Subject: Self-driving disinfection fogger for indoor use

We make cleaning machines and sell them through dealers to shopping malls, schools and hospitals. Their staff now carry foggers from room to room after hours. We want a robot that drives itself through the building and releases a dry fog of diluted peroxide disinfectant. We expect to sell 150 a year.

It should stand within 600 x 600 mm and 1.65 m high, and turn on the spot in a clear 700 mm. The fog should leave at least 1.3 m above the floor, about 1 litre an hour, in droplets under 10 microns. It carries up to 15 kg of liquid, at least 10 litres of it usable. Empty, it may weigh 60 kg, so that two people can load it into a van.

It drives at 0.8 m/s, climbs ramps of 1 in 12 fully loaded and crosses 10 mm door sills. It must not drive down a staircase. After an emergency stop or a loss of power it must stay put on a ramp, yet staff must be able to push it away with a flat battery. People will lean on whatever they hold it by; allow 300 N.

Our dealers stock 24 V equipment. Allow a mean draw of 230 W and give us four hours on a charge. It must use our charging station, which has two level contacts for strips 90 x 10 mm, centred 64 and 112 mm above the floor, and an infrared beacon in the middle at 148 mm.

We also want a 12-inch touch screen for a standing user, and UV-C light that goes out whenever anybody is near. Spilt liquid must not reach the electrics, and no cable or hose may show outside. Dealers should change the battery in ten minutes with hand tools.

The works cost should stay under 6,000 euros. Keep tooling money low, since 150 a year will not pay back much of it.

The designer's answer:

**What a loaded ramp asks**

I estimate 50 kg dry, so the robot weighs 65 kg full. A ramp of 1 in 12 pulls it back with 65 x 9.81 x 0.083 = 53 N. Rolling drag at 2 % adds 13 N, and starting at 0.5 m/s2 adds 33 N: 99 N in all. The stopped robot must hold 53 N.

**Turning in 700 mm**

Two driven wheels stand on the middle line, 380 mm apart, with two castors ahead and two behind. The base then sweeps a circle of about 550 mm. An axle 150 mm behind the middle would save two castors, but the nose would swing at 246 + 150 = 396 mm, a circle of almost 800 mm.

With four castors, drive wheels fixed to the base would lose the floor in any dip. So each wheel hangs on its own arm, milled from aluminium 6061-T6, and moves 10 mm each way. The pivot lies 92 mm ahead of the axle and only 42 mm above the floor, so thrust changes the wheel's load by just 42/92 = 0.46 of itself.

Each spring is pressed from 60 to 46 mm at 7.7 N/mm, which gives 108 N. The wheel unit and its arm add about 33 N, so a tyre bears about 141 N, between 64 N in a 10 mm dip and 218 N on a 10 mm bump. Stiffer springs would grip better but take load off the castors, which keep only 490 - 282 = 208 N when the robot is empty.

The tyre runs 43 mm outside the middle of its pivot fork. On a full bump with a side slip, about 22 Nm reaches two bushes 35 mm apart: 630 N each, or 13 MPa on 10 x 5 mm. Acetal bushes, which yield near 60 MPa, take that for a moment.

**Torque without a gearbox**

On a 165 mm tyre, 99 N asks 99 x 0.0825 / 2 = 4.1 Nm of each wheel. A bought 24 V hub motor gives 5 Nm rated and 12 Nm peak, and its 93 rpm gives 0.8 m/s. Geared motors would need shafts, bearings and width between the wheels, where the battery lies. The hub brings its own bearings, encoder and brake, which also serves the cost aim.

**Stopping before the stairs**

The spring-applied brakes close on the stop button or when the supply fails. They hold 2 x 5 / 0.0825 = 121 N against 53 N. A pull handle behind the rear door opens both through Bowden cables, so a dead robot can be pushed.

Two distance sensors look down through the front slot and see the floor about 485 mm ahead of the front castors. Down a dry ramp the brakes have 121 - 53 = 68 N to spare, and the robot stops from 0.8 m/s in about 310 mm plus its reaction. On a wet ramp with a friction of 0.3 the tyres set the limit, and braking takes load off them. They hold 0.3 x 282 / (1 + 0.3 x 0.46) = 74 N, so only 21 N is left and it would need about 1 m. The robot cannot tell a wet ramp from a dry one, so the controller holds it to 0.5 m/s down every ramp. From there it stops in 0.5 x 65 x 0.5² / 21 = 0.39 m plus its reaction.

**Fog made low, released high**

A compressor with air nozzles would add noise and a large load to a 230 W budget. Six ultrasonic discs in one bought unit take 110 W. They want a constant depth, so a pump fills a small basin whose overflow keeps just under 40 mm over them.

The atomiser could sit in the head, but that puts 3 kg of basin, liquid and unit at 1.35 m on a narrow base. It stands at 0.63 m instead. A blower pushes the mist up two 32 mm PP ducts inside the mast, and condensate runs back down. The round outlets stand 1,447 mm above the floor.

**Liquid above the electronics**

The tank stands under the basin, where a side door lets a can pour down a chute into its neck. That leaves the electronics below the tank. A formed HDPE tray therefore covers the computer and the power board and drains through the floor. The other order would put the filler too low for pouring.

Tank and basin are HDPE, lid and ducts PP, screws in the wet stainless steel. No brass or bare aluminium touches the liquid.

**A skin and frame for 150 a year**

Injection moulds for two shells of this size would swallow the tooling budget. The shells are rotomoulded in PA6, each in one piece without a seam, and routed open. Their size wanders, so the slots for collar, screen stand and handle have 10 mm of play in height. Skirt and deck rim are vacuum formed. Curved covers, trims and the handle are sintered in PA12, which needs no tool. Only a few pieces with drafted shapes get injection moulds, such as the head bowl and basin lid.

Inside, four 20 x 20 aluminium posts, 724 mm long, join a 6 mm steel base plate to a 5 mm top plate. Decks and most brackets are laser-cut and bent 2 mm steel. The base plate, nearly 8 kg, keeps the mass low.

The handle's posts run in to the top plate, so the shell is not relied on. With 150 N on each side, 158 mm outside the plate's support, the moment is 24 Nm. Where the post thins to 23.4 mm that gives 24,000 / (18 x 23.4² / 6) = 15 MPa, about a third of the 48 MPa that PA12 bears. All 300 N near one end give about 300 x 0.133 = 40 Nm on one post, or 24 MPa.

**Energy, leads and lamps**

Four hours at 230 W is 920 Wh. The bought pack, 25.2 V and 40 Ah, holds 1,008 Wh. It lies between the wheels on two rails.

Drives and pack have 4 mm2 cores. The harness climbs the front and sides of the frame and the hoses the rear. Shell leads plug in behind a cover low on the left. The UV-C tubes are fed through the contacts of four radar sensors in series, each seeing 120 degrees, so any one of them puts the lamps out.

**Building up, reaching in**

Forks, arms, wheels and castors go on the base plate first, then posts, electronics, tray, tank and fog unit. The lower shell drops over the frame; top plate with mast, upper shell, screen and head follow. Skirt, battery and docking plate come last, with the lidar and motor driver, which draw out through the front on one bracket, together with the roof over them.

For the battery, four screws free the docking plate and two thumb screws the keeper; the pack slides out to the rear. The mist unit lifts out through a port behind the side door.

**Check against the brief**

- Size: met, about 500 x 520 mm and 1,459 mm high; it turns in 550 mm.
- Fog height: met, 1,447 mm. Rate and droplet size: to be tested.
- Liquid: met by about 0.5 litres on paper, and to be tested. The tank holds 12.7 litres. Through a plain port the pump would draw about 11.5, but nearly 2 of those stay in the basin, which would leave about 9.6 for the fog, 0.4 too little. So the pump draws through a bend that reaches down to the tank's floor, as the drain cock does. That empties 17 mm more, 2.8 x 1.9 x 0.17 = 0.9 litres, for about 10.5 in all. The tank's lower float only warns; the pump runs on until the basin's float switch drops.
- Empty mass: 50 kg by estimate; to be weighed.
- Speed: 0.80 m/s at the motors' 93 rpm, with nothing to spare, so not shown once the pack sinks to 21 V; their speed must be confirmed there, or a faster winding ordered. Down ramps it is held to 0.5 m/s. Ramp: met on a dry floor. At a friction of 0.3 the tyres push forwards with 0.3 x 282 / (1 - 0.3 x 0.46) = 98 N, enough to climb steadily but with nothing to spare for a brisk start.
- 10 mm sill: missed from rest in reverse; forwards to be tested. Two 50 mm castors with half of 356 N on them need about 237 N. In reverse, thrust takes load off the tyres, and at a friction of 0.8 they grip with only 0.8 x 282 / (1 + 0.8 x 0.46) = 165 N. Forwards it adds load, but 237 N is twice the motors' rated push of 121 N. A run-up should help, which is also to be tested. So the controller turns the robot round and takes every sill forwards, where the motors' peak of 2 x 12 / 0.0825 = 291 N covers the 237 N. On a wet floor the tyres push with only 98 N, so there it needs the run-up or larger castors.
- Stairs: missed at the sides, where no sensor looks down. Each side needs one beside its drive wheel, but the skirt's floor is flat there for only 12 mm and the sensor is 13 mm wide. Its place, view and lead must be worked out with the wider base. Ahead, to be tested: the sums hold on the dry, and on wet ramps at 0.5 m/s, if the brakes bite within (0.485 - 0.39) / 0.5 = 0.19 s. Astern, also to be tested: two sensors look down 77 mm behind the castors, and from 0.2 m/s it stops in about 30 mm on a wet ramp, plus its reaction.
- Holding on a ramp: met, 121 N against 53 N, or 74 N on a wet one. Pushing when flat: about 13 N on the level, but one hand must keep pulling the release, whose force must be worked out from the brakes' springs.
- 300 N on the handle: met for a downward lean on the middle, 15 of 48 MPa; near one end, the stress round the screw holes must be worked out; missed sideways, where about 65 N can tip it, and from behind, where about 75 N can.
- 24 V and four hours: met with a new pack, 4.4 hours at 230 W, a draw still to be tested; missed once it has lost 9 % of its capacity. It needs a 50 Ah pack and a larger bay: 1,260 Wh bears a loss of 27 %, and packs are usually changed at 20 %.
- Charging station: strips and sensor met, at the given heights; docking to be tested. The pack charges at 29.4 V, so the station's voltage must be asked of the buyer.
- Screen: met, 12.1 inches, 0.91 m up and tilted 15 degrees towards a standing user. UV-C cut-out: to be tested.
- Spills: chute and tray guard the computer and power board, but the motor driver and lidar stand ahead of the tray and the fog board above it. So a bent steel roof on the lidar's bracket covers the first two, and a shelf on the blower's hood covers the board's plugs; to be tested. Resistance to peroxide: to be tested over time.
- No cables or hoses outside: met.
- Battery change in ten minutes: to be tested.
- Cost: not costed; works cost and tooling need quotes before release. Rotomoulded shells, sintered trims, laser-cut sheet and hub motors serve it.

One weak spot remains. The base is narrow and sprung, and I estimate that a sideways push of about 65 N at the handle can tip the empty robot. That is the price of grip on uneven floors, and too high. The base must grow towards the 600 mm allowed in length as well as width: the front castors touch the floor only 134 mm ahead of the middle, so a push from behind tips it at about 490 x 0.134 / 0.87 = 75 N. Wheels, castors and stair sensors must move out with it; the push it then bears, its turning circle and its wet stop must be worked out and tested.

The model that follows still lacks these points:
- Holding up its release: stance, side sensors, the bigger pack and its bay.
- Free to come later: nothing, unless the buyer agrees to start with the 40 Ah pack, which is still to be asked.

design.py (build123d, millimetres) builds the pieces and their assembly, and ends with product, the parts list, where each made piece names the folder of its shop programs. Part 1 of 5:

FILE: design.py
"""Autonomous dry-fog disinfection robot. z is up, +y forward, +x the robot's right."""

import functools
import math

from build123d import *


# ---- Skin. A plan is (half width, reach to the rear, reach to the front, fullness: 2 is an ellipse)
FLOOR = 74  # top of the base plate, on which the lower shell stands
BASE_PLAN = (247, 257, 246, 2.55)
WAIST_PLAN = (187, 185, 193, 2.35)
SHOULDER_PLAN = (174, 177, 177, 2.35)
DECK_PLAN = (143, 145, 147, 2.35)
BELL_ROWS = [(60, *BASE_PLAN), (200, *BASE_PLAN), (230, 243, 253, 241, 2.55), (256, 226, 235, 226, 2.52), (290, 210, 217, 212, 2.48),
             (335, 200, 204, 203, 2.43), (400, 194, 196, 197, 2.38), (490, 189, 189, 194, 2.35), (610, *WAIST_PLAN), (720, *WAIST_PLAN)]  # height, plan
BELL_LEVELS = range(62, 720, 16)
BAND_TOP, BAND_FALL = 613, 0.44  # the band's upper edge: height at y = 0, fall for each mm forward
BAND_FOOT = ((-200, 650), (0, 603), (210, 494))  # the arc of its lower edge, seen from the side
BAND_WALL, BAND_SPIGOT, BAND_DEPTH = 3.2, 9, 60  # its spigots enter both shells
SHOULDER_Z, DECK_Z, DECK_FALL = 850, 883, 0.26  # foot and top of the silver rim at y = 0
DECK_TILT = math.degrees(math.atan(DECK_FALL))
CHEST_ROWS = [(603, BAND_FALL, *WAIST_PLAN), (700, 0.38, 186, 185, 191, 2.35), (780, 0.32, 184, 184, 187, 2.35),
              (825, 0.28, 180, 181, 182, 2.35), (856, DECK_FALL, 174, 177, 177, 2.35)]  # height, fall, plan
WALL, EDGE = 3.5, 2.5  # the shells' wall and the radius of their edges
FOOT_FLANGE, NECK_FLANGE = 24, 14  # how far the shells' flanges reach in
BOND = 0.12  # glue line on the shells
SKIRT_SPACER, SKIRT_WALL, SKIRT_INSET, SKIRT_ROUND = 40, 3.2, (3, 9), 8  # the spacers under the base plate; inset at its top and its bottom
RIM_WALL, COVER_T = 3.1, 2
RIM_OPENING, RIM_PLAY, RIM_BAY = (200, 170, 40), 2.5, 8  # a bay to each side reaches so far round the handle's screws
COVER_SCREWS = ((118, -12), (95, 92))  # under the screen
FIT_SLOT = 10  # play in height between skin and frame, in the slots for collar, screen stand and handle: the shells shrink and swell by 0.6 %
LIGHT_Z, LIGHT_H, LIGHT_END = 206, 16, -35
TRIM_W, TRIM_TOP_W, TRIM_FOOT, TRIM_FLARE, TRIM_TOP, TRIM_T = 15, 62, 215, 468, 506, 2
STATUS_Z, STATUS_W, STATUS_H = 360, 11, 104
BEZEL_W, BEZEL_FOOT, BEZEL_T = 68, 628, 2.6
CAMERA_Z, CAMERA_SLOT, PANE_T, STOP_Z = 692, (22, 78), 1.5, 771
STOP_BOSS, STOP_FLAT = 6, 7  # depth of the stop switch's boss, and its flat from the axis
CHEST_WINDOW = (42, 640, 788)  # width, foot and top of the opening behind the bezel
LIDAR_SLOT = (320, 146, 180)  # width, foot and top; the lidar and the front cliff sensors look through it
FRONT_HATCH, FRONT_LAP, FRONT_SCREW_Z = (200, 86), 10, (96, 134)  # width and foot of the opening under the slot, and its cover's lap below
SONAR_Z, SONAR_BEARINGS, SONAR_D = 108, (52, 78, 102, 128), 18
SHELL_SCREWS, SHELL_SCREW_INSET = 8, 14
HATCHES = {"Service": (0, 301, 180, 110), "Intake": (10, 720, 130, 120)}  # openings in the left side: y and height of the middle, width, height
HATCH_LAP, HATCH_T, HATCH_SCREW = 14, 2.6, 5  # their covers' lap and thickness, and the screws' distance from the opening

# Doors: bearing of the face, shift along it, height of the middle, width, height, hinge side (seen from outside), opening angle
DOORS = {"Rear": (-90, 0, 500, 260, 202, -1, 109), "Side": (0, -6, 707, 124, 106, 1, 120), "Base": (-45, -8, 165, 96, 84, -1, 120)}
DOOR_GAP, DOOR_ROUND, DOOR_LEDGE, DOOR_FRAME = 1, 8, 5, 12
LUG_FOOT, LUG_REACH = 24, 55  # the bonded feet of the large door's lugs: their width, and their reach along both edges
HINGE_IN, HINGE_DEEP, HINGE_END, KNUCKLE, HINGE_PIN, HINGE_PIN_L = 20, 8.5, 5, 4, 4, 14
LOCK_DOWN, LOCK_D, LOCK_FLAT, LOCK_HEAD, LOCK_L, LOCK_CAM, LOCK_SEAT = 31, 19, 16, 23, 20, 45, 4.4  # cam lock 19 x 20

DOCK_W, DOCK_FOOT, DOCK_TOP, DOCK_FACE, DOCK_SIDE, DOCK_EDGE = 162, 54, 174, -268, -257, 1.5
DOCK_SCREW_X, DOCK_SCREW_Z, DOCK_WINDOW, DOCK_WINDOW_Z = 73, (62, 165), 27, 148
CONTACT_Z, CONTACT, CONTACT_STUD, CONTACT_Y = (64, 112), (90, 10, 1.5), 34, -263
DOCK_DOT_X, DOCK_DOT_Z = 13, 87
DOCK_OPENING = (132, 81, 168)  # width, foot and top of the opening behind the plate, through which the battery slides out

HANDLE_ROWS = [(122, -112, 792, 856, 44), (120, -150, 808, 862, 34), (113, -185, 826, 867, 28), (105, -210, 839, 870, 25), (93, -224, 846, 872, 23),
               (75, -230, 849, 872, 22), (40, -234, 850, 872, 22), (0, -235, 850, 872, 22)]  # x, y, bottom, top, width
HANDLE_BLEND = 12  # radius with which its roots run into the shell
HANDLE_X, HANDLE_Y, HANDLE_Z, HANDLE_POST, HANDLE_DIP = 118, -149, 832, (18, 32), 10  # its posts pass the shell here, and slope down on to the top plate
HANDLE_SCREW_Y, HANDLE_NOSE, HANDLE_SEAT = (-66, -40), -31, 826.4  # their screws, their ends and the face under the washers

SCREEN, SCREEN_REAR, SCREEN_RISE = (270, 214, 15), -44, 25  # rear edge along the deck, room under it
MODULE, ACTIVE_AREA, VESA_DEPTH = (260.5, 204), (246, 184.5), 5.5  # standard 12.1-inch XGA module
VESA_Y, SCREEN_PLUG_Y = -44, -20
VESA, STAND_W, STAND_FOOT, STAND_HEAD, STAND_WALL = 75, 176, (-42, 82), (-42, 142), 2.5
STAND_SCREW_Y, STAND_SCREW_RISE = (-14, 46), 9.5

# ---- Mast and head
MAST_Y, MAST_W, MAST_D, MAST_TOP, MAST_ROUND = -97, 152, 76, 1355, (8, 6)  # rear and front corners
COLUMN_IN, RECESS_X, RECESS_Y, RECESS_W = 37, 48, 9, 38
COLUMN_PORTS = ((68, -19), (69, 33))
STRIP_X, STRIP_W, STRIP_T, STRIP_FOOT = 54, 26, 3, 930
DOT_TOP, DOT_PITCH, DOTS = 1291, 55, 6
PANEL_T, PANEL_Y = 1.5, (-35.8, 31.2)
COLLAR_TOP, COLLAR_WALL, COLLAR_SCREW = 953, 6, (66, 926)
LAMP_TOP, LAMP_X, LAMP_L, LAMP_SOCKET, LAMP_PIN = 1293, 58, 288, 26, 2.4  # T5 tube in G5 sockets
CAP_SCREW_Y, CAP_SCREW_Z, CAP_WALL = 14, (14, 44), 2.8
SOCKET_HOLES = ((0, 10), (10, 3))  # a lamp socket's shank and its peg: distance from the tube's axis, and hole
HEAD_Z, HEAD_R, RING_Z, HEAD_WALL = 1347, 111, (49, 68), 3
BOWL_PROFILE = ((64, 0), (86, 7), (100, 17), (108, 31), (HEAD_R, RING_Z[0]))
LID_PROFILE = ((HEAD_R, RING_Z[1]), (104, 79), (98, 88), (80, 95))
DOME_R, DOME_FOOT, DOME_TOP = 79, 95, 112
HEAD_SCREW_R, HEAD_SCREWS, HEAD_BOSS, HEAD_PAD = 96, 6, 66, 11.5
OUTLET_R, OUTLET_Z, OUTLET_TILT, OUTLET_TURN, OUTLET_D, OUTLET_SHANK, OUTLET_BORE = 63, 100, 19, 30, 28, 20, 14
CHAMBER_R, CHAMBER_TOP, CHAMBER_FLANGE, CHAMBER_SEAL = 77, 86, 86, (144, 3)
DUCT_X, DUCT_D, DUCT_WALL, DUCT_BORE, DUCT_L, DUCT_SEAL, SOCKET_H = 18.5, 32, 1.8, 26, 600, (32, 2), 15.5
RING_SQUEEZE, DUCT_SEAT = 0.2, 2.8  # of each O-ring's cord; depth of its seat in a duct's socket
DUCT_LEAD = (0.7, 2)  # depth and length of the lead-in for the O-ring at each end of a duct

# ---- Chassis
PLATE_T, PLATE_INSET, BRACKET_T = 6, 8, 4
PLATE_Z = FLOOR - PLATE_T
SKIRT_Z = PLATE_Z - SKIRT_SPACER - SKIRT_WALL
TRACK, WHEEL_D, WHEEL_W, AXLE_D, AXLE_FLATS = 380, 165, 45, 16, 14
AXLE_Z = WHEEL_D / 2
ARM_X, ARM_W, ARM_TOP, ARM_SLANT, ARM_TRAVEL = 147, 27.6, 106, 27, 6.2  # 10 mm each way at the wheel
PIVOT_Y, PIVOT_Z = 92, 42  # the pivot hangs low, so that thrust and braking change the wheel's load little
CLAMP_Y, CLAMP_T, BUFFER_Y, BUFFER = 18, 8, -53, 15
FORK, FORK_T, FORK_L, FORK_SCREW_X, FORK_DOWEL_Y = 40, 5, 24, 7, 7  # channel 40 x 40 x 5
FORK_SLOT = 5  # length of the slot for the front dowel
SHAFT_D, SHAFT_PLAY, SHAFT_LEAD, BUSH_D, CROSS_PIN, DOWEL = 10, 0.04, 0.4, 12, (4, 20), (4, 10)
SHAFT_GRIP = 5  # a pivot shaft stands so far out of each leg of its fork, to be gripped and turned until the pin's holes line up
SHAFT_L = FORK + 2 * SHAFT_GRIP
STOP_PLATE, STOP_SCREW = (34, 46), (9, -80)  # it carries the lower buffer; without it the arm swings down and frees the spring
BRACKET_X, BRACKET_H, BRACKET_FOOT, BRACKET_SCREW_X, BRACKET_SCREW_Y = 130, 82, 42, 107, (-62, -32, 32, 62)
SEAT_T, SPRING_D, SPRING_WIRE, SPRING_COILS, SPRING_FREE = 2, 22, 2.5, 7, 60
SPRING_L = FLOOR + BRACKET_H - ARM_TOP - 2 * SEAT_T
CASTOR_X, CASTOR_Y, CASTOR_HOLES, CASTOR_TRAIL, CASTOR_D, CASTOR_ROOM = 118, (157, -168), 48, 23, 50, 51  # as far out as they can swivel inside the skirt
SKIRT_POSTS = [(s * x, t * y) for x, y in ((190, 102), (35, 118)) for s in (1, -1) for t in (1, -1)]
BATTERY, BATTERY_SOCKET_X, BATTERY_SOCKET_Z = (126, 280, 82), (42, 18, -6), 55  # its sockets: power, charging, CAN
RAIL, RAIL_X, STRAP_W, STRAP_Y, STRAP_FOAM, STRAP_SCREW = (18, 270, 8), 48, 40, (60, -70), 3, 78  # the battery slides on two rails, under two straps
KEEPER, KEEPER_T, KEEPER_SCREWS = (70, 26, 26), 3, (20, 17)  # the angle that holds it in
DRIVER_Y, DRIVER, DRIVER_HOLES = 174, (120, 58, 30), (100, 72)
CLIFF_FRONT, CLIFF_DIP, CLIFF_TOE, CLIFF_HOLES = (116, 178, 180), 22, 8, 37
CLIFF_REAR, CLIFF_WAY = (48, -222), (80, -212)  # these look straight down, 77 behind the castors; it reverses at 0.2 m/s and stops in 20
MOUNT_T, MOUNT_SCREW_Y = 5, (-24, -38)
PANEL_R, SERVICE_T, SWITCH_Z, RELEASE_Z, SWITCH_U = 218, 3, 143, 180, 16  # service panel behind the base door
PULL_Z, PULL_BODY, PULL_HOLES, PULL_OUT, PULL_CABLE, PULL_TRAVEL = 425, (28, 34, 24), 50, 17, 8.5, 12  # the brakes' hand release, on a post behind the rear door
BRAKE_WIRE, FERRULE = 6, 10  # its wire lies so far beside the axle's bore

# ---- Frame
POST_X, POST_Y, POST, TOP_Z, TOP_T, SHEET = 100, 115, 20, 798, 5, 2
CLINCH, STUD = {3: (4.2, 6.3, 1.5), 4: (5.4, 7.9, 2)}, (4, 12)  # self-clinching nuts: hole, body and its height; and the stud
SADDLE_X, SADDLE_WINDOW = (37.5, -30), (34, 16)
FACE_Y, SLOT_LIP = POST_Y + POST / 2, 1.8
DECKS = {"Electronics": (250, 150), "Tank": (345, 150), "Fog": (625, 145)}  # top, half width
DECK_SCREW = 17
SHELF_Z, SHELF_W, SHELF_STUD, LIDAR_Y, LIDAR_HOLES, LIDAR_SCREW_Z = 126, 124, (48, 160), 180, 40, (140, 195)
LIDAR_SINK = (3.4, 6.8)  # its screws lie flush, over the motor driver
ROOF_TOP, ROOF = 176, (57, 72, 150, 220)  # over lidar and driver: half width at the rear and at the front, where it widens, and its front edge
FRONT_PLATE, SPEAKER_AT, SPEAKER_HOLES = (124, 220), (55, 198), 33  # its foot and top
CAMERA_Y, CAMERA_SCREW_Z, CAMERA_HOLES = 148, (677, 707), 30
PUMP_Z, PUMP_SCREW_Z, PUMP_HOLES = 515, (497, 533), 44
SCREEN_BRACKET_Y, SCREEN_BRACKET_HOLES, SCREEN_BRACKET_AT, LAMP_WAY = (-22, 60), (136, 56), (0, 16), (30, 69)
PRESENCE, PRESENCE_Z, PRESENCE_HOLES = (22, 34, 12), 752, 46
PRESENCE_POSTS = {(1, 1): 0, (-1, 1): 90, (-1, -1): 180, (1, -1): 270}  # the bearing in which each post's sensor looks
COMPUTER_AT, COMPUTER, COMPUTER_HOLES = (72, -36), (116, 130, 48), (128, 100)
COMPUTER_PLUG = (15, 35, 10)
COMPUTER_PORTS = {"bus": (-44, 30), "camera": (-22, 30), "display": (0, 30), "lidar": (22, 30), "speaker": (44, 30), "antenna": (22, 12), "supply": (44, 12)}  # across its front, and up
CONTACTOR_AT, CONTACTOR_HOLES = (-3, 84), 54
CONVERTERS = {"Converter": ((48, -5), (56, 54, 30), 66), "Regulator": ((-72, -5), (74, 74, 32), 86)}  # middle, case and holes; they hang under the deck, in reach with the battery out
DECK_WAY, DECK_HOLE = (-12, 30), 20  # their leads go down here
BALLAST_Y, BALLAST_HOLES, ANTENNA_AT = 95, 128, (98, 20)
BOARDS = {"Power": ((-86, 0), (120, 176), "Electronics"), "Fog": ((-114, 0), (56, 170), "Fog")}  # middle, size, deck
BOARD_T, BOARD_RISE, BOARD_EDGE = 1.6, 8, 4.5
PLUGS = {"Power": {"battery": (-40, -74), "drives": (48, -57), "fog": (48, -34), "converter": (48, -18), "pack": (-32, -37), "socket": (-16, -37), "dock": (2, -37), "pack bus": (27, -34),
                   "dock sensor": (27, -22), "cliff 3": (-32, 0), "cliff 4": (-18, 0), "release": (48, 16), "coil": (48, 32), "brake 1": (48, 44), "brake 2": (48, 56),
                   **{name: (-46, 13 * k + 10) for k, name in enumerate(("sonar 1", "sonar 2", "sonar 3", "sonar 4", "strip", "status"))},
                   **{name: (14 * k - 30, 79) for k, name in enumerate(("stop", "fog bus", "cliff 2", "driver bus", "cliff 1", "computer bus"))}},
         "Fog": {"presence": (14, -62),
                 **{name: (-12, 70 - 14 * k) for k, name in enumerate(("supply", "bus", "ballast", "blower", "float", "mister", "bar 1", "bar 2", "probe", "pump", "valve"))}}}

# ---- Liquid and fog
TRAY_T, TRAY_H, TRAY, TRAY_TONGUE, TRAY_DRAIN = 2.4, 20, (302, 206), (174, -180), (-62, -148)  # the posts locate the tray
FLOOR_WAYS, FLOOR_HOLE = {"Tray": (-172, -126), "Outlet": (-180, -151)}, 16  # where the hoses of tray and drain cock pass the floor, on the side away from the service panel
TANK, TANK_WALL, TANK_ROUND = (290, 194, 257), 4, (25, 12)  # 12.7 litres to the neck, of which the pump draws 12.4
TRAY_Z = DECKS["Tank"][0] + 0.1  # the formed floor comes out thicker by this much
TANK_Z = TRAY_Z + TRAY_T
TANK_TOP = TANK_Z + TANK[2]
NECK_X, NECK_D, NECK_H, NECK_BORE, FUNNEL_D, FUNNEL_H = 108, 46, 10, 36, 62, 15
# The chute is as wide as the side door. Its mouth lies 19 under the sill and passes 10 l/min; its floor falls inward and, as the band under it does, forward
CHUTE_PLAN = ((125.5, -21.5), (168, -66), (190, -66), (190, 62), (150, 62), (125.5, 21.5))
CHUTE_FLOOR, CHUTE_FALL, CHUTE_TOP, CHUTE_T = (180, 0, 649), (0.26, 0.12), 666, 2.5
PROBE_X, PROBE_HOLE, PROBE_SCREW_R, TANK_PAD_Y, TANK_PAD_T = -105, 28, 22, 45, 25  # the pads are squeezed by a quarter
BASIN, BASIN_Y, BASIN_ROUND, BASIN_FLANGE, BASIN_SCREW = (150, 216, 140), -24, (18, 6), 18, 11
BASIN_Z = DECKS["Fog"][0]
GASKET_T, GASKET_SQUEEZE, LID_T = 3, 0.5, 3.5
SPONGE_T, LID_RIB = 4, (2.4, 16)  # the lid's gasket is soft, and a rib all round keeps the lid flat between its screws
WET_INSERT, WET_COLLAR = (6, 7.5), (7.5, GASKET_T - GASKET_SQUEEZE)  # closed, so that no screw leaks; the collar stops the gasket's squeeze
LID_Z = BASIN_Z + BASIN[2] + WET_COLLAR[1]
HOOD_Z, HOOD_T, HOOD_INLET = LID_Z + LID_T, 2.5, (-39, 47, 24, 28)  # the inlet's middle and size
PORT, PORT_Z, PORT_LAP, PORT_SCREWS = (96, 73, 8), 707.5, (10, 15), (72, 89)  # in the basin's right wall, behind the side door: the mist maker is lifted out through it
MISTER, MISTER_ROUND, MISTER_Y, MISTER_PEGS, PEG_SEAL = (130, 88, 40), 12, -17, (124, 96), (11, 1.2)  # it stands between four cap nuts, whose screws hold the basin down
MISTER_PLUG_AT, FLOAT_AT = (-42, 728), (-98, 700)
BLOWER_X, BLOWER_Y, BLOWER_DROP, BLOWER_HOLE, BLOWER_OUT = -83, 28, 42, 29, 20
FILTER_D, FILTER_T, FILTER_SQUEEZE, INTAKE_D = 70, 5, 1.5, 61
SPLASH_EDGE, SPLASH_HALF, SPLASH_T, SPLASH_DROP = -143, 78, 2.5, 86  # the shelf over the fog board: outer edge, half length, thickness, and depth under the hood's foot
LINE_X, LINE_Y = 50, -148  # fill line on the left, overflow in the middle, drain line on the right
TANK_PORTS = ((-LINE_X, 372), (LINE_X, 372), (0, 574))
BASIN_PORTS = ((-LINE_X, 738), (LINE_X, 643), (0, 709))  # the overflow keeps 38 mm of liquid over the discs
COCK_Z, PORT_D, BARB_D, BARB_ROOT, BARB_L, HOSE_D = 374, 10, 8, 14, 18, 12
COCK_REACH, PICKUP_D, PICKUP_R, HOSE_BEND = 68, 8.6, 19, 28  # the cock's tail lies over the tray, and its pick-up reaches down to the tank's floor
PUMP_ROOT = 22  # from the middle of pump and valve to their barbs
PUMP_PICKUP = (8, 17)  # the pump's pick-up: its width, and the radius with which it bends down to the tank's floor
HOSES = {"Tank": 105, "Fill": 185, "Drain": 90}  # lengths of the straight ones

UP, DOWN = (Align.CENTER, Align.CENTER, Align.MIN), (Align.CENTER, Align.CENTER, Align.MAX)
CUT, KEEP = Mode.SUBTRACT, Mode.INTERSECT
X, Y, Z = Vector(1, 0, 0), Vector(0, 1, 0), Vector(0, 0, 1)
SIDES = (1, -1)
CORNERS = [(1, 1), (-1, 1), (1, -1), (-1, -1)]


# ======== Features that many pieces share

def block(x0, x1, y0, y1, z0, z1, mode=Mode.ADD):
    with Locations(((x0 + x1) / 2, (y0 + y1) / 2, (z0 + z1) / 2)):
        Box(abs(x1 - x0), abs(y1 - y0), abs(z1 - z0), mode=mode)


def rod(starts, way, d, length, mode=Mode.ADD):
    """A cylinder from each start along way."""
    with Locations(*[Plane(start, z_dir=way) for start in starts]):
        Cylinder(d / 2, length, align=UP, mode=mode)


def bore(starts, way, d, length):
    rod(starts, way, d, length, CUT)


def peg(starts, way, d0, d1, length, mode=Mode.ADD):
    """A rod or hole with draft: d0 across at each start, d1 at its other end."""
    with Locations(*[Plane(start, z_dir=way) for start in starts]):
        Cone(d0 / 2, d1 / 2, length, align=UP, mode=mode)


def drafted(plane, face, depth, mode=Mode.ADD, draft=1):
    extrude(plane * face, amount=depth, dir=plane.z_dir, taper=draft, mode=mode)


def rounded(plane, width, height, radius, depth, mode=Mode.ADD, at=(0, 0)):
    """A rounded rectangle on the plane, extruded by depth."""
    with BuildSketch(plane) as sketch:
        with Locations(at):
            RectangleRounded(width, height, min(radius, min(width, height) / 2 - 0.01))
    extrude(sketch.sketch, amount=depth, mode=mode)


def hexagon(z, across, height, mode=Mode.ADD):
    with BuildSketch(Plane.XY.offset(z)) as sketch:
        RegularPolygon(across / 2, 6, major_radius=False)
    extrude(sketch.sketch, amount=height, mode=mode)


def figure(corners):
    """A face through corners (u, v) or (u, v, radius)."""
    face = Face(Wire.make_polygon([corner[:2] for corner in corners]))
    for corner in corners:
        if len(corner) > 2:
            face = face.fillet_2d(corner[2], [face.vertices().sort_by_distance((*corner[:2], 0))[0]])
    return face


def prism(plane, face, depth, mode=Mode.ADD):
    extrude(plane * face, amount=depth, dir=plane.z_dir, mode=mode)


def turned(corners, mode=Mode.ADD, at=Location()):
    """The profile (r, z) revolved about z."""
    add(Solid.revolve(Plane.XZ * figure(corners), 360, Axis.Z).moved(at), mode=mode)


def bent(path, thickness):
    """The section of a sheet that lies to the left of path, bent square with an inside radius of one thickness."""
    points = [Vector(*p) for p in path]
    lefts = [Z.cross(b - a).normalized() * thickness for a, b in zip(points, points[1:])]
    near, far = [path[0]], [tuple(points[0] + lefts[0])[:2]]
    for point, before, after in zip(points[1:], lefts, lefts[1:]):
        inside_far = before.cross(after).Z > 0
        near.append((*tuple(point)[:2], thickness * (2 if inside_far else 1)))
        far.append((*tuple(point + before + after)[:2], thickness * (1 if inside_far else 2)))
    return figure([*near, path[-1], tuple(points[-1] + lefts[-1])[:2], *far[::-1]])


def aim(at, way=Z, across=None):
    """The place whose z points along way."""
    return Location(Plane(at, x_dir=across, z_dir=way))


def grid(at, pitch, z):
    return [(at[0] + s * pitch[0] / 2, at[1] + t * pitch[1] / 2, z) for s, t in CORNERS]


def at_height(points, z):
    return [(*tuple(point)[:2], z) for point in points]


def circle(radius, count, z, first=0):
    return [Vector(radius, 0, z).rotate(Axis.Z, first + k * 360 / count) for k in range(count)]


# ======== The skin, from which shells, doors and trims are cut

def blend(rows, at):
    """The row at this station, on curves that pass through the given rows and never overshoot them."""
    rates = [[(v - u) / (b[0] - a[0]) for u, v in zip(a, b)] for a, b in zip(rows, rows[1:])]
    slopes = [rates[0], *([2 * p * q / (p + q) if p * q > 0 else 0 for p, q in zip(a, b)] for a, b in zip(rates, rates[1:])), rates[-1]]
    k = sum(row[0] <= at for row in rows[1:-1])
    step = rows[k + 1][0] - rows[k][0]
    t = (at - rows[k][0]) / step
    return [(1 + 2 * t) * (1 - t) ** 2 * a + t * (1 - t) ** 2 * step * p + t * t * (3 - 2 * t) * b + t * t * (t - 1) * step * q
            for a, b, p, q in zip(rows[k], rows[k + 1], slopes[k], slopes[k + 1])][1:]


def outline(plan, inset=0, z=0, fall=0, count=24):
    """Points round a plan from the middle of its front, inset square to it, on a plane that falls forward."""
    half, rear, front, n = plan
    length, points = (front + rear) / 2, []
    for k in range(count):
        s, c = math.sin(k * math.tau / count), math.cos(k * math.tau / count)
        u, v = (w * (abs(s) ** n + abs(c) ** n) ** (-1 / n) for w in (s, c))
        normal = Vector(math.copysign(abs(u) ** (n - 1), u) / half, math.copysign(abs(v) ** (n - 1), v) / length).normalized()
        point = Vector(half * u, front - length + length * v) - normal * inset
        points.append(point + Z * (z - fall * point.Y))
    return points


def closed(points):
    return Wire([Edge.make_spline(points, periodic=True, parameters=list(range(len(points) + 1)))])


def hoop(plan, inset=0, z=0, fall=0, count=24):
    return closed(outline(plan, inset, z, fall, count))


def upright(plan, inset, z0, z1, mode=Mode.ADD):
    extrude(Face(hoop(plan, inset, z0)), amount=z1 - z0, dir=Z, mode=mode)


@functools.cache
def bell(inset=0):
    """The lower body, or what lies so far under its skin."""
    slope = lambda z: (blend(BELL_ROWS, z + 1)[0] - blend(BELL_ROWS, z - 1)[0]) / 2
    return Solid.make_loft([hoop(blend(BELL_ROWS, z), inset * math.hypot(1, 1.05 * slope(z)), z) for z in BELL_LEVELS])


@functools.cache
def chest(inset=0):
    """The upper body, or what lies so far under its skin."""
    first, last = CHEST_ROWS[0][0], CHEST_ROWS[-1][0]
    rows = [(z, *blend(CHEST_ROWS, z)) for z in (first + (last - first) * k / 9 for k in range(10))]
    return Solid.make_loft([hoop(row[2:], inset, *row[:2]) for row in rows])


@functools.cache
def cone(inset=0, below=0):
    """The rim's cone, or what lies so far under its skin, carried on below its foot. Forming thins its top most."""
    feet, tops = outline(SHOULDER_PLAN, 0, SHOULDER_Z, DECK_FALL), outline(DECK_PLAN, 0, DECK_Z, DECK_FALL)
    rings = ([], [])
    for k, (foot, top) in enumerate(zip(feet, tops)):
        start = foot + (top - foot).cross(feet[k - 1] - feet[k + 1 - len(feet)]).normalized() * inset
        for ring, plane in zip(rings, (SHOULDER_PLANE.offset(-below), DECK_PLANE.offset(-min(inset, 0.87 * inset)))):
            ring.append(start + (top - foot) * ((plane.origin - start).dot(plane.z_dir) / (top - foot).dot(plane.z_dir)))
    return Solid.make_loft([closed(ring) for ring in rings], ruled=True)


@functools.cache
def tub(inset=0, above=0):
    """The skirt's outer body, or what lies so far under its skin."""
    (top, bottom), radius = SKIRT_INSET, SKIRT_ROUND - inset
    wall = lambda z: bottom + (top - bottom) * (z - SKIRT_Z) / (FLOOR - SKIRT_Z) + inset
    with BuildPart() as body:
        add(Solid.make_loft([hoop(BASE_PLAN, wall(z), z) for z in (SKIRT_Z + inset, FLOOR + above)], ruled=True))
        fillet(body.faces().sort_by(Axis.Z)[0].edges(), radius)
    return body.part


def slanted(z, fall):
    return Plane((0, 0, z), x_dir=X, z_dir=(0, fall, 1))


BAND_PLANE, SHOULDER_PLANE, DECK_PLANE = slanted(BAND_TOP, BAND_FALL), slanted(SHOULDER_Z, DECK_FALL), slanted(DECK_Z, DECK_FALL)
COVER_PLANE = DECK_PLANE.offset(COVER_T)
FRONT = Plane((0, 300, 0), x_dir=X, z_dir=-Y)  # sketches on it have x across and y up, and extrude to the rear
REAR = Plane((0, -300, 0), x_dir=X, z_dir=-Y)


@functools.cache
def under_band(lift=0):
    """All that lies under the band's lower edge, lifted square to it."""
    arc = Edge.make_three_point_arc(*BAND_FOOT)
    ends = [arc @ t + (arc @ t - arc.arc_center).normalized() * lift for t in (0, 0.5, 1)]
    sides = Wire.make_polygon([ends[2], (300, 400), (300, 0), (-300, 0), (-300, 600), ends[0]], close=False)
    return Solid.extrude(Plane.YZ.offset(-300) * Face(Wire([Edge.make_three_point_arc(*ends), *sides.edges()])), X * 600)


def on_skin(body, start, way):
    """Where a ray from start leaves the body, and the normal there."""
    hits = [hit for face in body.faces() for hit in face.find_intersection_points(Axis(start, way))]
    return max(hits, key=lambda hit: hit[0].dot(way))


def layer(skin, outer, inner, plane, face, depth):
    """What lies between two depths under a skin, inside a face that is extruded from the plane."""
    return (skin(outer) & Solid.extrude(plane * face, plane.z_dir * depth)) - skin(inner)


def oblong(width, height, radius, u=0, v=0):
    radius = min(radius, min(width, height) / 2 - 0.01)
    return figure([(u + s * width / 2, v + t * height / 2, radius) for s, t in ((-1, -1), (1, -1), (1, 1), (-1, 1))])


# ======== Shells. Both are rotomoulded in one piece, without a seam, and their openings are routed

def door_skin(door):
    return chest if door == "Side" else bell


def door_plane(door):
    """Square to the door through the robot's axis: x along the door, y up, z outward."""
    bearing, shift, z = DOORS[door][:3]
    out = X.rotate(Axis.Z, bearing)
    return Plane(Z.cross(out) * shift + Z * z, x_dir=Z.cross(out), z_dir=out)


def window(width, foot, top):
    return oblong(width, top - foot, 8, v=(foot + top) / 2)


def door_opening(door, grow=0):
    return oblong(DOORS[door][3] + 2 * grow, DOORS[door][4] + 2 * grow, DOOR_ROUND + grow)


@functools.cache
def lock_plane(door):
    """The seat of the door's lock; x points up, as the locked cam does."""
    plane = door_plane(door)
    point, _ = on_skin(door_skin(door)(), plane.origin + Z * (DOORS[door][4] / 2 - LOCK_DOWN), plane.z_dir)
    return Plane(point - plane.z_dir * 0.8, x_dir=Z, z_dir=plane.z_dir)


@functools.cache
def hinge_ends(door):
    """The outer ends of the door's two knuckles, each with the way to its lug."""
    plane, (width, height, side) = door_plane(door), DOORS[door][3:6]
    ends = []
    for t in SIDES:
        start = plane.from_local_coords((side * (width / 2 - HINGE_IN), t * (height / 2 - HINGE_END)))
        ends.append(on_skin(door_skin(door)(HINGE_DEEP), start, plane.z_dir)[0])
    way = (ends[0] - ends[1]).normalized()
    return [(ends[0], way), (ends[1], -way)]


@functools.cache
def sonar_seats():
    """The outer two stand in the shell, the inner two in the front cover."""
    return [on_skin(bell(HATCH_T * -(0 < k < 3)), (0, 0, SONAR_Z), X.rotate(Axis.Z, bearing)) for k, bearing in enumerate(SONAR_BEARINGS)]


def hatch_skin(hatch):
    return chest if hatch == "Intake" else bell


def hatch_plane(hatch):
    """Through the robot's axis: x to the front, y down, z out to the left."""
    return Plane((0, *HATCHES[hatch][:2]), x_dir=Y, z_dir=-X)


def hatch_opening(hatch, grow=0):
    return oblong(HATCHES[hatch][2] + 2 * grow, HATCHES[hatch][3] + 2 * grow, 20 + grow / 2)


@functools.cache
def hatch_seats(hatch):
    """Where the inserts for a cover's screws stand in the skin, each with its normal."""
    if hatch == "Front":
        return [on_skin(bell(), (s * (FRONT_HATCH[0] / 2 + HATCH_SCREW + 1), 0, z), Y) for z in FRONT_SCREW_Z for s in SIDES]
    y, z, width, height = HATCHES[hatch]
    return [on_skin(hatch_skin(hatch)(), (0, y + s * (width / 2 + HATCH_SCREW), z + t * (height / 2 - 12)), -X) for s, t in CORNERS]


def hatch_inserts(hatch):
    for point, normal in hatch_seats(hatch):
        bore([point + normal], -normal, 4, WALL + 2)


def hatch_cut(hatch):
    prism(hatch_plane(hatch), hatch_opening(hatch), 300, CUT)
    hatch_inserts(hatch)


def front_opening():
    """The lidar's slot, and under it the hatch through which lidar and motor driver come out."""
    (wide, sill, top), (narrow, foot) = LIDAR_SLOT, FRONT_HATCH
    half = [(narrow / 2, foot, 8), (narrow / 2, sill, 3), (wide / 2, sill, 8), (wide / 2, top, 8)]
    return figure(half + [(-u, *rest) for u, *rest in half[::-1]])


SHELL_POINTS = outline(BASE_PLAN, SHELL_SCREW_INSET, FLOOR, count=2 * SHELL_SCREWS)[1::2]
LIGHT_LEADS = [(0, LIGHT_Z), (0, STATUS_Z)]  # where the lights' leads pass the front wall


@functools.cache
def lower_moulding(inset=0):
    """The closed moulding's outer body, or its room."""
    with BuildPart() as body:
        add(bell(inset) & under_band(-inset))
        split(bisect_by=Plane.XY.offset(FLOOR + inset))
        fillet([edge for face in body.faces().filter_by(GeomType.BSPLINE, reverse=True) for edge in face.edges()], 3 if inset else EDGE)
    return body.part


def make_lower_shell():
    with BuildPart() as shell:
        add(lower_moulding())
        add(lower_moulding(WALL), mode=CUT)
        upright(BASE_PLAN, FOOT_FLANGE, FLOOR - 1, FLOOR + WALL + 1, CUT)
        upright(WAIST_PLAN, NECK_FLANGE, 450, 700, CUT)
        for door in ("Rear", "Base"):
            prism(door_plane(door), door_opening(door), 300, CUT)
        prism(REAR, window(*DOCK_OPENING), -100, CUT)
        prism(FRONT, front_opening(), 150, CUT)
        hatch_inserts("Front")
        hatch_cut("Service")
        for point, normal in sonar_seats()[::3]:
            bore([point + normal * 2], -normal, SONAR_D, 10)
        bore([(x, 300, z) for x, z in LIGHT_LEADS], -Y, 6, 150)
        bore([(s * DOCK_SCREW_X, -300, DOCK_SCREW_Z[1]) for s in SIDES], Y, 4, 100)
        bore([point - Z for point in SHELL_POINTS], Z, 5, WALL + 2)
    return shell.part


@functools.cache
def upper_moulding(inset=0):
    """The closed moulding's outer body, or its room."""
    with BuildPart() as body:
        add(chest(inset))
        split(bisect_by=BAND_PLANE.offset(inset))
        split(bisect_by=SHOULDER_PLANE.offset(-inset), keep=Keep.BOTTOM)
        foot, top = body.faces().filter_by(GeomType.PLANE).sort_by(Axis.Z)
        fillet(foot.edges() + top.edges() if inset else foot.edges(), 1.5 if inset else EDGE)
    return body.part


def upper_openings():
    """In the middle of the foot's wall and of the top's."""
    return hoop(WAIST_PLAN, NECK_FLANGE, BAND_TOP + 2, BAND_FALL), hoop(SHOULDER_PLAN, NECK_FLANGE, SHOULDER_Z - 2, DECK_FALL)


def handle_slots():
    return [oblong(HANDLE_POST[0] + 4, HANDLE_POST[1] + FIT_SLOT, 8, s * HANDLE_X, HANDLE_Z) for s in SIDES]


def make_upper_shell():
    with BuildPart() as shell:
        add(upper_moulding())
        add(upper_moulding(WALL), mode=CUT)
        for opening in upper_openings():
            extrude(Face(opening), amount=WALL, dir=Z, both=True, mode=CUT)
        prism(door_plane("Side"), door_opening("Side"), 300, CUT)
        prism(FRONT, window(*CHEST_WINDOW), 125, CUT)
        hatch_cut("Intake")
        for slot in handle_slots():
            prism(REAR, slot, -170, CUT)
    return shell.part


def sleeve(top, upper, lower):
    """A body on the waist's plan that ends so far over the band's upper edge, with these insets at its top and its foot."""
    return Solid.make_loft([hoop(WAIST_PLAN, inset, BAND_TOP + z, BAND_FALL) for inset, z in ((lower, -BAND_DEPTH), (upper, top))], ruled=True)


def make_band():
    """A channel that is open below; its inner wall is a spigot into each shell."""
    spigot = NECK_FLANGE + 0.6
    with BuildPart() as band:
        add(sleeve(-0.1, 1, 0.2) - sleeve(-BAND_WALL - 0.3, 1 + BAND_WALL, 0.2 + BAND_WALL) - under_band(BOND))
        add(sleeve(-1, spigot, spigot + 0.6) - under_band(-BAND_SPIGOT))
        add(sleeve(BAND_SPIGOT, spigot + 0.3, spigot - 1).split(BAND_PLANE.offset(-2)))
        add(sleeve(BAND_SPIGOT + 1, spigot + 3.4, spigot + 2.6), mode=CUT)
    return band.part


def skirt_openings():
    """Wheels, pivots, castors, both hoses and the rear cliff sensors reach or look through the floor."""
    sides = [(WHEEL_W + 11, WHEEL_D + 3, 8, TRACK / 2, 0), (FORK + 28, 48, 8, ARM_X - 2, PIVOT_Y - 10), (34, 22, 7, *CLIFF_REAR)]
    return [*(oblong(width, length, radius, s * x, y) for width, length, radius, x, y in sides for s in SIDES),
            *(Pos(x, y) * Face(Wire.make_circle(CASTOR_ROOM)) for x, y, _ in CASTORS), *(Pos(*way) * Face(Wire.make_circle(FLOOR_HOLE / 2)) for way in FLOOR_WAYS.values())]


def make_skirt():
    with BuildPart() as skirt:
        add(tub(0, -0.2) - tub(SKIRT_WALL, 1))
        for opening in skirt_openings():
            prism(Plane.XY.offset(SKIRT_Z - 1), opening, SKIRT_WALL + 2, CUT)
        bore([(x, y, SKIRT_Z) for x, y in SKIRT_POSTS], Z, 4.5, SKIRT_WALL)
        bore([(s * DOCK_SCREW_X, -300, DOCK_SCREW_Z[0]) for s in SIDES], Y, 4, 100)
    return skirt.part


def mast_section(grow=0):
    (rear, front), x, y = MAST_ROUND, MAST_W / 2 + grow, MAST_D / 2 + grow
    return figure([(-x, -y, rear + grow), (x, -y, rear + grow), (x, y, front + grow), (-x, y, front + grow)])


def mast_plane(z):
    return Plane((0, MAST_Y, z))


def rim_opening():
    """The mast and the screen's bracket pass here, and a driver to the handle's screws; seen from above."""
    (width, length, radius), x, y = RIM_OPENING, MAST_W / 2 + RIM_PLAY, MAST_Y - MAST_D / 2 - RIM_PLAY
    bay, rear, front = HANDLE_X + RIM_BAY, HANDLE_SCREW_Y[0] - RIM_BAY, HANDLE_SCREW_Y[1] + RIM_BAY
    half = [(x, y, 10), (x, rear, 6), (bay, rear, RIM_BAY), (bay, front, RIM_BAY), (width / 2, front, 6), (width / 2, length / 2, radius)]
    return figure(half + [(-u, *rest) for u, *rest in half[::-1]])


COVER_POINTS = [DECK_PLANE.from_local_coords((s * u, v)) for u, v in COVER_SCREWS for s in SIDES]


def make_deck_rim():
    """Drawn on its foot; it stands on the shoulder's plane."""
    with BuildPart() as rim:
        add(SHOULDER_PLANE.to_local_coords(cone() - cone(RIM_WALL, 1)))
        split(bisect_by=Plane.XY.offset(BOND))
        add(SHOULDER_PLANE.to_local_coords(Solid.extrude(Pos(0, 0, 800) * rim_opening(), Z * 200)), mode=CUT)
        bore([SHOULDER_PLANE.to_local_coords(point) for point in COVER_POINTS], -Z, 4, RIM_WALL + 1)
    return rim.part


def make_top_cover():
    """Drawn flat; it lies on the deck's plane."""
    along = math.hypot(1, DECK_FALL)
    with BuildPart() as cover:
        extrude(Face(DECK_PLANE.to_local_coords(hoop(DECK_PLAN, 1, DECK_Z, DECK_FALL))), amount=COVER_T, dir=Z)
        front = (MAST_Y + MAST_D / 2 + COLLAR_WALL) * along + 0.5
        prism(Plane.XY, oblong(MAST_W + 2 * COLLAR_WALL + 1, 200, 12, v=front - 100), COVER_T, CUT)
        rear, front = SCREEN_BRACKET_Y[0] * along - 3, SCREEN_BRACKET_Y[1] * along + 3
        prism(Plane.XY, oblong(STAND_W - 2 * STAND_WALL, front - rear, 1, v=(front + rear) / 2), COVER_T, CUT)
        bore([DECK_PLANE.to_local_coords(point) for point in COVER_POINTS], Z, 3.6, COVER_T)
    return cover.part


def handle_section(rows, at):
    x, y, bottom, top, width = blend(rows, at)
    ahead = Vector(*blend(rows, at + 0.5)[:2]) - Vector(*blend(rows, at - 0.5)[:2])
    plane = Plane((x, y, (bottom + top) / 2), x_dir=Z.cross(ahead), z_dir=ahead)
    return plane * hoop((width / 2, (top - bottom) / 2, (top - bottom) / 2, 3.6), count=16)


HANDLE_WAY = -Y.rotate(Axis.X, -HANDLE_DIP)  # along its posts, outward
HANDLE_POINTS = [(s * HANDLE_X, y, HANDLE_SEAT) for s in SIDES for y in HANDLE_SCREW_Y]


def make_handle():
    rows, run = [], 0
    for row in HANDLE_ROWS + [(-x, *rest) for x, *rest in HANDLE_ROWS[-2::-1]]:
        run += math.dist(row[:2], rows[-1][1:3]) if rows else 0
        rows.append((run, *row))
    with BuildPart() as posts:
        for s in SIDES:
            prism(Plane(Vector(s * HANDLE_X, HANDLE_Y, HANDLE_Z) + HANDLE_WAY * 14, x_dir=X, z_dir=-HANDLE_WAY), oblong(*HANDLE_POST, 4), 150)
        block(-200, 200, -200, HANDLE_NOSE, MAST_FOOT, 900, KEEP)
        prism(Plane.YZ.offset(-200), figure([(0, HANDLE_SEAT), (0, 850), (HANDLE_SCREW_Y[0] - 20, 850), (HANDLE_SCREW_Y[0] - 9, HANDLE_SEAT, 5)]), 400, CUT)
        bore(HANDLE_POINTS, -Z, 6.6, 30)
    with BuildPart() as handle:
        add(chest(1))  # the roots are blended into a body that lies just under the skin
        add(Solid.make_loft([handle_section(rows, run * k / 36) for k in range(37)]))
        fillet(handle.edges(Select.NEW), HANDLE_BLEND)
        add(chest(-0.5), mode=CUT)
        add(posts.part)
    return handle.part


# ======== Doors. Each swings on two pins, in lugs that are bonded behind the shell

def door_panel(door, drilled=True):
    lock = lock_plane(door)
    with BuildPart() as panel:
        add(layer(door_skin(door), 0, WALL - 0.1, door_plane(door), door_opening(door, -DOOR_GAP), 300))
        peg([lock.origin - lock.z_dir * 1.5], -lock.z_dir, 30, 29, LOCK_SEAT - 1.5)
        bore([lock.origin], lock.z_dir, LOCK_HEAD + 0.6, 3)
        prism(lock, Face(Wire.make_circle(LOCK_D / 2 + 0.15)) & Face.make_rect(30, LOCK_FLAT + 0.3), -LOCK_SEAT - 1, CUT)
        for end, way in hinge_ends(door):
            ear = Plane(end - way * KNUCKLE / 2 - lock.z_dir * 5, x_dir=Z, z_dir=lock.z_dir)
            add(Solid.make_loft([ear.offset(z) * oblong(KNUCKLE - less, 12 - 8 * less, 0.5).outer_wire() for z, less in ((0, 0.4), (18, 0))]) & door_skin(door)(WALL / 2))
            if drilled:
                bore([end + way], -way, HINGE_PIN + 0.2, KNUCKLE + 2)
    return panel.part


@functools.cache
def door_frame(door):
    plane, lock, skin, (width, height, side) = door_plane(door), lock_plane(door), door_skin(door), DOORS[door][3:6]
    depth = plane.to_local_coords(lock.origin).Z - LOCK_L + 0.1
    with BuildPart() as strike:  # a ramp at each end leads the cam on
        prism(Plane(plane.from_local_coords((0, height / 2 + DOOR_FRAME - 1, depth)), x_dir=plane.x_dir, z_dir=-Z),
              figure([(-14, 1.5), (-8, 0), (8, 0), (14, 1.5), (14, 30), (-14, 30)]), DOOR_FRAME - 2)
        add(skin(WALL + BOND + 1), mode=KEEP)
    with BuildPart() as lugs:
        for end, way in hinge_ends(door):
            rod([end + way * 0.5], way, 8.6, HINGE_END + 7)
        add(skin(WALL + 0.3), mode=KEEP)
    with BuildPart() as frame:
        add(layer(skin, WALL + 0.15, WALL + 3.15, plane, door_opening(door, LUG_FOOT if door == "Rear" else DOOR_FRAME), 300))
        prism(plane, door_opening(door, -DOOR_LEDGE), 300, CUT)
        prism(plane, oblong(HINGE_IN + 14, height + 2, 2, side * (width / 2 - HINGE_IN / 2 - 3)), 300, CUT)  # room for the door's heel
        add(strike.part)
        if door == "Rear":  # a rib stiffens it
            add(layer(skin, WALL + BOND + 1, WALL + 11, plane, door_opening(door, DOOR_FRAME - 0.5) - door_opening(door, DOOR_FRAME - 4.5), 300))
        add(lugs.part)
        for end, way in hinge_ends(door):
            bore([end], way, HINGE_PIN + 0.1, HINGE_PIN_L - KNUCKLE - 0.5)
        if door == "Side":  # clear of the shell's flange
            split(bisect_by=BAND_PLANE.offset(WALL + 2))
    return frame.part


def make_rear_door():
    return door_panel("Rear")


def make_side_door():
    return door_panel("Side")


def make_base_door():
    return door_panel("Base")


def rear_fitting(x0, x1, way, reach):
    """The large door has no closed frame, only a lug at each hinge and a strike; way is 1 at its top and -1 at its foot."""
    edge = DOORS["Rear"][2] + way * DOORS["Rear"][4] / 2
    with BuildPart() as fitting:
        add(door_frame("Rear"))
        block(x0, x1, -300, 0, edge - way * reach, edge + way * (LUG_FOOT + 1), KEEP)
    return fitting.part


HINGE_EDGE = -DOORS["Rear"][3] / 2

def make_upper_hinge_lug():
    return rear_fitting(HINGE_EDGE - LUG_FOOT - 1, HINGE_EDGE + LUG_REACH, 1, LUG_REACH)


def make_lower_hinge_lug():
    return rear_fitting(HINGE_EDGE - LUG_FOOT - 1, HINGE_EDGE + LUG_REACH, -1, LUG_REACH)


def make_rear_strike():
    return rear_fitting(-40, 40, 1, DOOR_FRAME)


def make_side_door_frame():
    """Its sill runs on as a chute, which leads all that is poured or spilt into the funnel; the door's heel swings inside it."""
    floor, plan = Plane(CHUTE_FLOOR, z_dir=(-CHUTE_FALL[0], CHUTE_FALL[1], 1)), figure(CHUTE_PLAN)
    foot = Plane.XY.offset(TANK_TOP)
    with BuildPart() as room:
        prism(foot, offset(plan, -CHUTE_T, kind=Kind.INTERSECTION, mode=Mode.PRIVATE).face(), 100)
        rounded(foot, 12, 2 * (CHUTE_PLAN[-1][1] - CHUTE_T), 0.5, 100, at=(CHUTE_PLAN[0][0], 0))  # the mouth
        split(bisect_by=floor)
    with BuildPart() as frame:
        prism(foot, plan, CHUTE_TOP - TANK_TOP)
        split(bisect_by=floor.offset(-CHUTE_T))
        add(room.part, mode=CUT)
        add(chest(WALL + 1.2), mode=KEEP)
        add(door_frame("Side"))
    return frame.part


def make_base_door_frame():
    return door_frame("Base")


def hatch_screw_holes(hatch):
    for point, normal in hatch_seats(hatch):
        bore([point - normal], normal, 3.6, HATCH_T + 2)
        bore([point + normal * (HATCH_T - 0.4)], normal, 6.5, 2)


def hatch_cover(hatch):
    add(layer(hatch_skin(hatch), -HATCH_T, -0.15, hatch_plane(hatch), hatch_opening(hatch, HATCH_LAP), 300))
    hatch_screw_holes(hatch)


def make_front_cover():
    """It shuts the front hatch up to the lidar's slot, and carries two sonars."""
    (width, foot), sill = FRONT_HATCH, LIDAR_SLOT[1]
    with BuildPart() as cover:
        add(layer(bell, -HATCH_T, -0.15, FRONT, window(width + 2 * HATCH_LAP, foot - FRONT_LAP, sill), 150))
        for point, normal in sonar_seats()[1:3]:
            rod([point - normal], -normal, SONAR_D + 8, WALL - 1)  # as thick here as the shell, for the sonar's barb
            bore([point + normal], -normal, SONAR_D, WALL + 2)
        hatch_screw_holes("Front")
    return cover.part


def make_service_cover():
    """The power board's fuses and plugs lie behind it."""
    with BuildPart() as cover:
        hatch_cover("Service")
    return cover.part


def make_intake_cover():
    """Its tube presses on the filter, so that the blower draws room air only and none past the electronics."""
    eye = Plane((BLOWER_X - 30 - FILTER_T + FILTER_SQUEEZE, BLOWER_Y, HOOD_Z - BLOWER_DROP), x_dir=Y, z_dir=-X)
    with BuildPart() as cover:
        prism(eye, Face(Wire.make_circle(INTAKE_D / 2 + 2.5), [Wire.make_circle(INTAKE_D / 2)]), 100)
        add(chest(-1), mode=KEEP)
        hatch_cover("Intake")
        for v in range(-21, 22, 7):  # grille
            rounded(eye, round(2 * math.sqrt((INTAKE_D / 2 - 3) ** 2 - v ** 2)), 4, 2, 100, CUT, at=(0, v))
    return cover.part


def make_lock_barrel():
    with BuildPart() as barrel:
        Cylinder(LOCK_D / 2, LOCK_L, align=DOWN)
        Box(LOCK_D, LOCK_FLAT, 2 * LOCK_L, mode=KEEP)
        turned([(0, 0), (LOCK_HEAD / 2, 0), (LOCK_HEAD / 2, 1.5), (LOCK_HEAD / 2 - 1, 2.5), (0, 2.5)])
        Hole(6.55)
    return barrel.part


def make_lock_plug():
    with BuildPart() as plug:
        rod([(0, 0, 2.5)], -Z, 13, LOCK_L + 2.7)
        block(-3.9, 3.9, -1.15, 1.15, -14, 3, CUT)  # keyway
        rounded(Plane.XY.offset(-LOCK_L), 6, 6, 1.5, -2.1)  # the cam's square
        bore([(0, 0, -LOCK_L - 2.1)], Z, 4, 7)
    return plug.part


def make_lock_cam():
    with BuildPart() as cam:
        prism(Plane.XY.offset(-LOCK_L - 0.2), figure([(-8, -8, 7.9), (LOCK_CAM, -8, 3), (LOCK_CAM, 8, 3), (-8, 8, 7.9)]) - oblong(6.05, 6.05, 1.5), -2)
    return cam.part


def make_panel_nut(d, across, height):
    with BuildPart() as nut:
        hexagon(0, across, height)
        Hole(d / 2)
    return nut.part


# ======== Trims, lights and windows

def make_light_strip():
    with BuildPart() as strip:
        add(layer(bell, -2.5, -0.1, Plane.XY.offset(LIGHT_Z - LIGHT_H / 2), oblong(600, 400, 1, v=LIGHT_END + 200), LIGHT_H))
    return strip.part


def status_outline(grow=0):
    return oblong(STATUS_W + 2 * grow, STATUS_H + 2 * grow, 3, v=STATUS_Z)


def make_front_trim():
    half = [(TRIM_W / 2, TRIM_FOOT), (TRIM_W / 2, TRIM_FLARE, 20), (TRIM_TOP_W / 2, TRIM_TOP, 0.6)]
    shape = figure(half + [(-u, *rest) for u, *rest in half[::-1]])
    with BuildPart() as trim:
        add(layer(bell, -TRIM_T - BOND, -BOND, FRONT, shape, 200))
        prism(FRONT, status_outline(0.2), 200, CUT)
    return trim.part


def make_status_light():
    with BuildPart() as light:
        add(layer(bell, -2.5, -0.1, FRONT, status_outline(), 200))
    return light.part


@functools.cache
def stop_seat():
    return on_skin(chest(-BEZEL_T), (0, 0, STOP_Z), Y)[0] + Y * 1.5


def pane_y():
    return on_skin(chest(), (0, 0, CAMERA_Z + CAMERA_SLOT[1] / 2 + 6), Y)[0].Y - 1


def make_front_bezel():
    shape = figure([(-BEZEL_W / 2, BEZEL_FOOT, BEZEL_W / 2 - 1), (BEZEL_W / 2, BEZEL_FOOT, BEZEL_W / 2 - 1), (BEZEL_W / 2, 900), (-BEZEL_W / 2, 900)])
    stop, (slot_w, slot_h) = stop_seat(), CAMERA_SLOT
    with BuildPart() as bezel:
        add(layer(chest, -BEZEL_T, -BOND, FRONT, shape, 200).split(SHOULDER_PLANE.offset(1.5), Keep.BOTTOM))
        add(layer(cone, -BEZEL_T, -BOND, FRONT, shape, 200).split(DECK_PLANE, Keep.BOTTOM))
        add(chest(-1) & Solid.extrude(FRONT * oblong(slot_w + 12, slot_h + 12, 6, v=CAMERA_Z), -Y * (300 - pane_y())))  # the pane's seat
        prism(FRONT, oblong(slot_w, slot_h, slot_w / 2, v=CAMERA_Z), 200, CUT)
        rod([stop], -Y, 26, STOP_BOSS)  # the nut stands free on its back, and a flat keeps the switch from turning
        prism(Plane(stop, x_dir=X, z_dir=Y), Face(Wire.make_circle(8.15)) & Pos(STOP_FLAT + 0.15 - 10, 0) * Face.make_rect(20, 20), -STOP_BOSS, CUT)
    return bezel.part


def make_camera_pane():
    with BuildPart() as pane:
        rounded(Plane.XY, CAMERA_SLOT[0] + 10, CAMERA_SLOT[1] + 10, 5, PANE_T)
    return pane.part


def make_stop_body():
    with BuildPart() as body:
        turned([(0, -12), (8, -12), (8, 0), (10, 0), (10, 5), (5.05, 5), (5.05, -6), (0, -6)])
        block(STOP_FLAT, 9, -9, 9, -12, 0, CUT)
        block(-5.5, 5.5, -5.5, 5.5, -28, -12)
        with GridLocations(6, 8, 2, 2), Locations((0, 0, -28)):
            Box(2.8, 0.5, 6, align=DOWN)
    return body.part


def make_stop_head():
    with BuildPart() as head:
        turned([(0, -2), (5, -2), (5, 9), (9, 9), (9, 13), (15, 15, 1), (15, 22, 3), (0, 25)])
    return head.part


# ======== Docking plate

def dock_face_y(x):
    sag, half = DOCK_SIDE - DOCK_FACE, DOCK_W / 2
    radius = (half ** 2 + sag ** 2) / (2 * sag)
    return DOCK_FACE + radius - math.sqrt(radius ** 2 - x ** 2)


DOCK_POINTS = [(s * DOCK_SCREW_X, dock_face_y(DOCK_SCREW_X) + 2, z) for z in DOCK_SCREW_Z for s in SIDES]
DOT_POINTS = [(s * DOCK_DOT_X, DOCK_FACE + 2, DOCK_DOT_Z) for s in SIDES]
STUD_POINTS = [(s * CONTACT_STUD, CONTACT_Y, z) for z in CONTACT_Z for s in SIDES]
DOCK_BACK = CONTACT_Y + 2.5


def dock_seats():
    """Where the inserts for the plate's screws stand in skirt and shell."""
    return [on_skin(body, (s * DOCK_SCREW_X, 0, z), -Y)[0] + Y * 0.4 for body, z in zip((tub(), bell()), DOCK_SCREW_Z) for s in SIDES]


def make_dock_plate():
    half, height = DOCK_W / 2, DOCK_TOP - DOCK_FOOT
    with BuildPart() as plate:
        with BuildSketch(Plane.XY.offset(DOCK_FOOT)):
            with BuildLine():
                ThreePointArc((-half, DOCK_SIDE), (0, DOCK_FACE), (half, DOCK_SIDE))
                Polyline((half, DOCK_SIDE), (half, -230), (-half, -230), (-half, DOCK_SIDE))
            make_face()
        extrude(amount=height)
        prism(REAR, oblong(DOCK_W - 0.2, height - 0.2, 5, v=DOCK_FOOT + height / 2), -100, KEEP)
        fillet(plate.faces().sort_by(Axis.Y)[0].edges(), DOCK_EDGE)
        upright(BASE_PLAN, -BOND, FLOOR - 0.5, DOCK_TOP + 1, CUT)
        add(tub(-BOND), mode=CUT)
        block(-50, 50, DOCK_BACK, -220, DOCK_FOOT + 3, DOCK_TOP - 4, CUT)  # room for the sensor and the contacts' nuts
        prism(REAR, oblong(DOCK_WINDOW, DOCK_WINDOW, 2, v=DOCK_WINDOW_Z), -100, CUT)
        for z in CONTACT_Z:
            prism(REAR, oblong(CONTACT[0] + 0.6, CONTACT[1] + 0.6, 2, v=z), -300 - CONTACT_Y, CUT)
        bore(STUD_POINTS, Y, 3.4, 10)
        bore(DOCK_POINTS, Y, 3.4, 30)
        bore(DOCK_POINTS, -Y, 6.2, 10)
        bore(DOT_POINTS, Y, 2.8, 10)
        bore(DOT_POINTS, -Y, 5.2, 10)
    return plate.part


def make_charging_contact():
    with BuildPart() as strip:
        rounded(Plane.XY, *CONTACT[:2], 2, CONTACT[2])
        with GridLocations(2 * CONTACT_STUD, 1, 2, 1):
            Hole(1.5)
    return strip.part


def make_dock_sensor():
    """Its eye stands in the plate's window; z points to the rear, y up."""
    drop = DOCK_WINDOW_Z - DOCK_DOT_Z
    with BuildPart() as sensor:
        block(-19, 19, -drop - 4, 16, -12, 0)
        rounded(Plane.XY, DOCK_WINDOW - 0.6, DOCK_WINDOW - 0.6, 2, 5)
        turned([(0, 4), (5, 4), (7, 5), (0, 5)], CUT)
        bore([(s * DOCK_DOT_X, -drop, 0) for s in SIDES], -Z, 2.5, 8)
    return sensor.part


# ======== Screen

SCREEN_PLANE = Plane(COVER_PLANE.from_local_coords((0, SCREEN_REAR + SCREEN[1] / 2, SCREEN_RISE)), x_dir=X, z_dir=COVER_PLANE.z_dir)
VESA_POINTS = grid((0, VESA_Y), (VESA, VESA), 0)  # VESA 75
STAND_POINTS = [(s * STAND_W / 2, y, COVER_PLANE.origin.Z + STAND_SCREW_RISE - DECK_FALL * y) for s in SIDES for y in STAND_SCREW_Y]


def make_screen_housing():
    width, length, height = SCREEN
    with BuildPart() as housing:
        rounded(Plane.XY, width, length, 8, height - 2)
        chamfer(housing.edges().group_by(Axis.Z)[0], 2)
        rounded(Plane.XY.offset(2.5), width - 4.4, length - 4.4, 6, height, CUT)
        bore(VESA_POINTS, Z, 4.5, 3)
        bore([(0, SCREEN_PLUG_Y, 0)], Z, 30, 3)
    return housing.part


def make_touch_display():
    """A module on its back pan, under a cover glass that laps the housing's wall."""
    width, length, height = SCREEN
    with BuildPart() as display:
        rounded(Plane.XY.offset(2.5), *MODULE, 2, height - 4.4)
        rounded(Plane.XY.offset(height - 1.9), width - 1, length - 1, 7.5, 1.9)
        rounded(Plane.XY.offset(height), *ACTIVE_AREA, 1, -0.2, CUT)
        rod([(0, SCREEN_PLUG_Y, 2.5)], -Z, 14, 4)
        bore([(x, y, 2.5) for x, y, _ in VESA_POINTS], Z, 4, VESA_DEPTH)
    return display.part
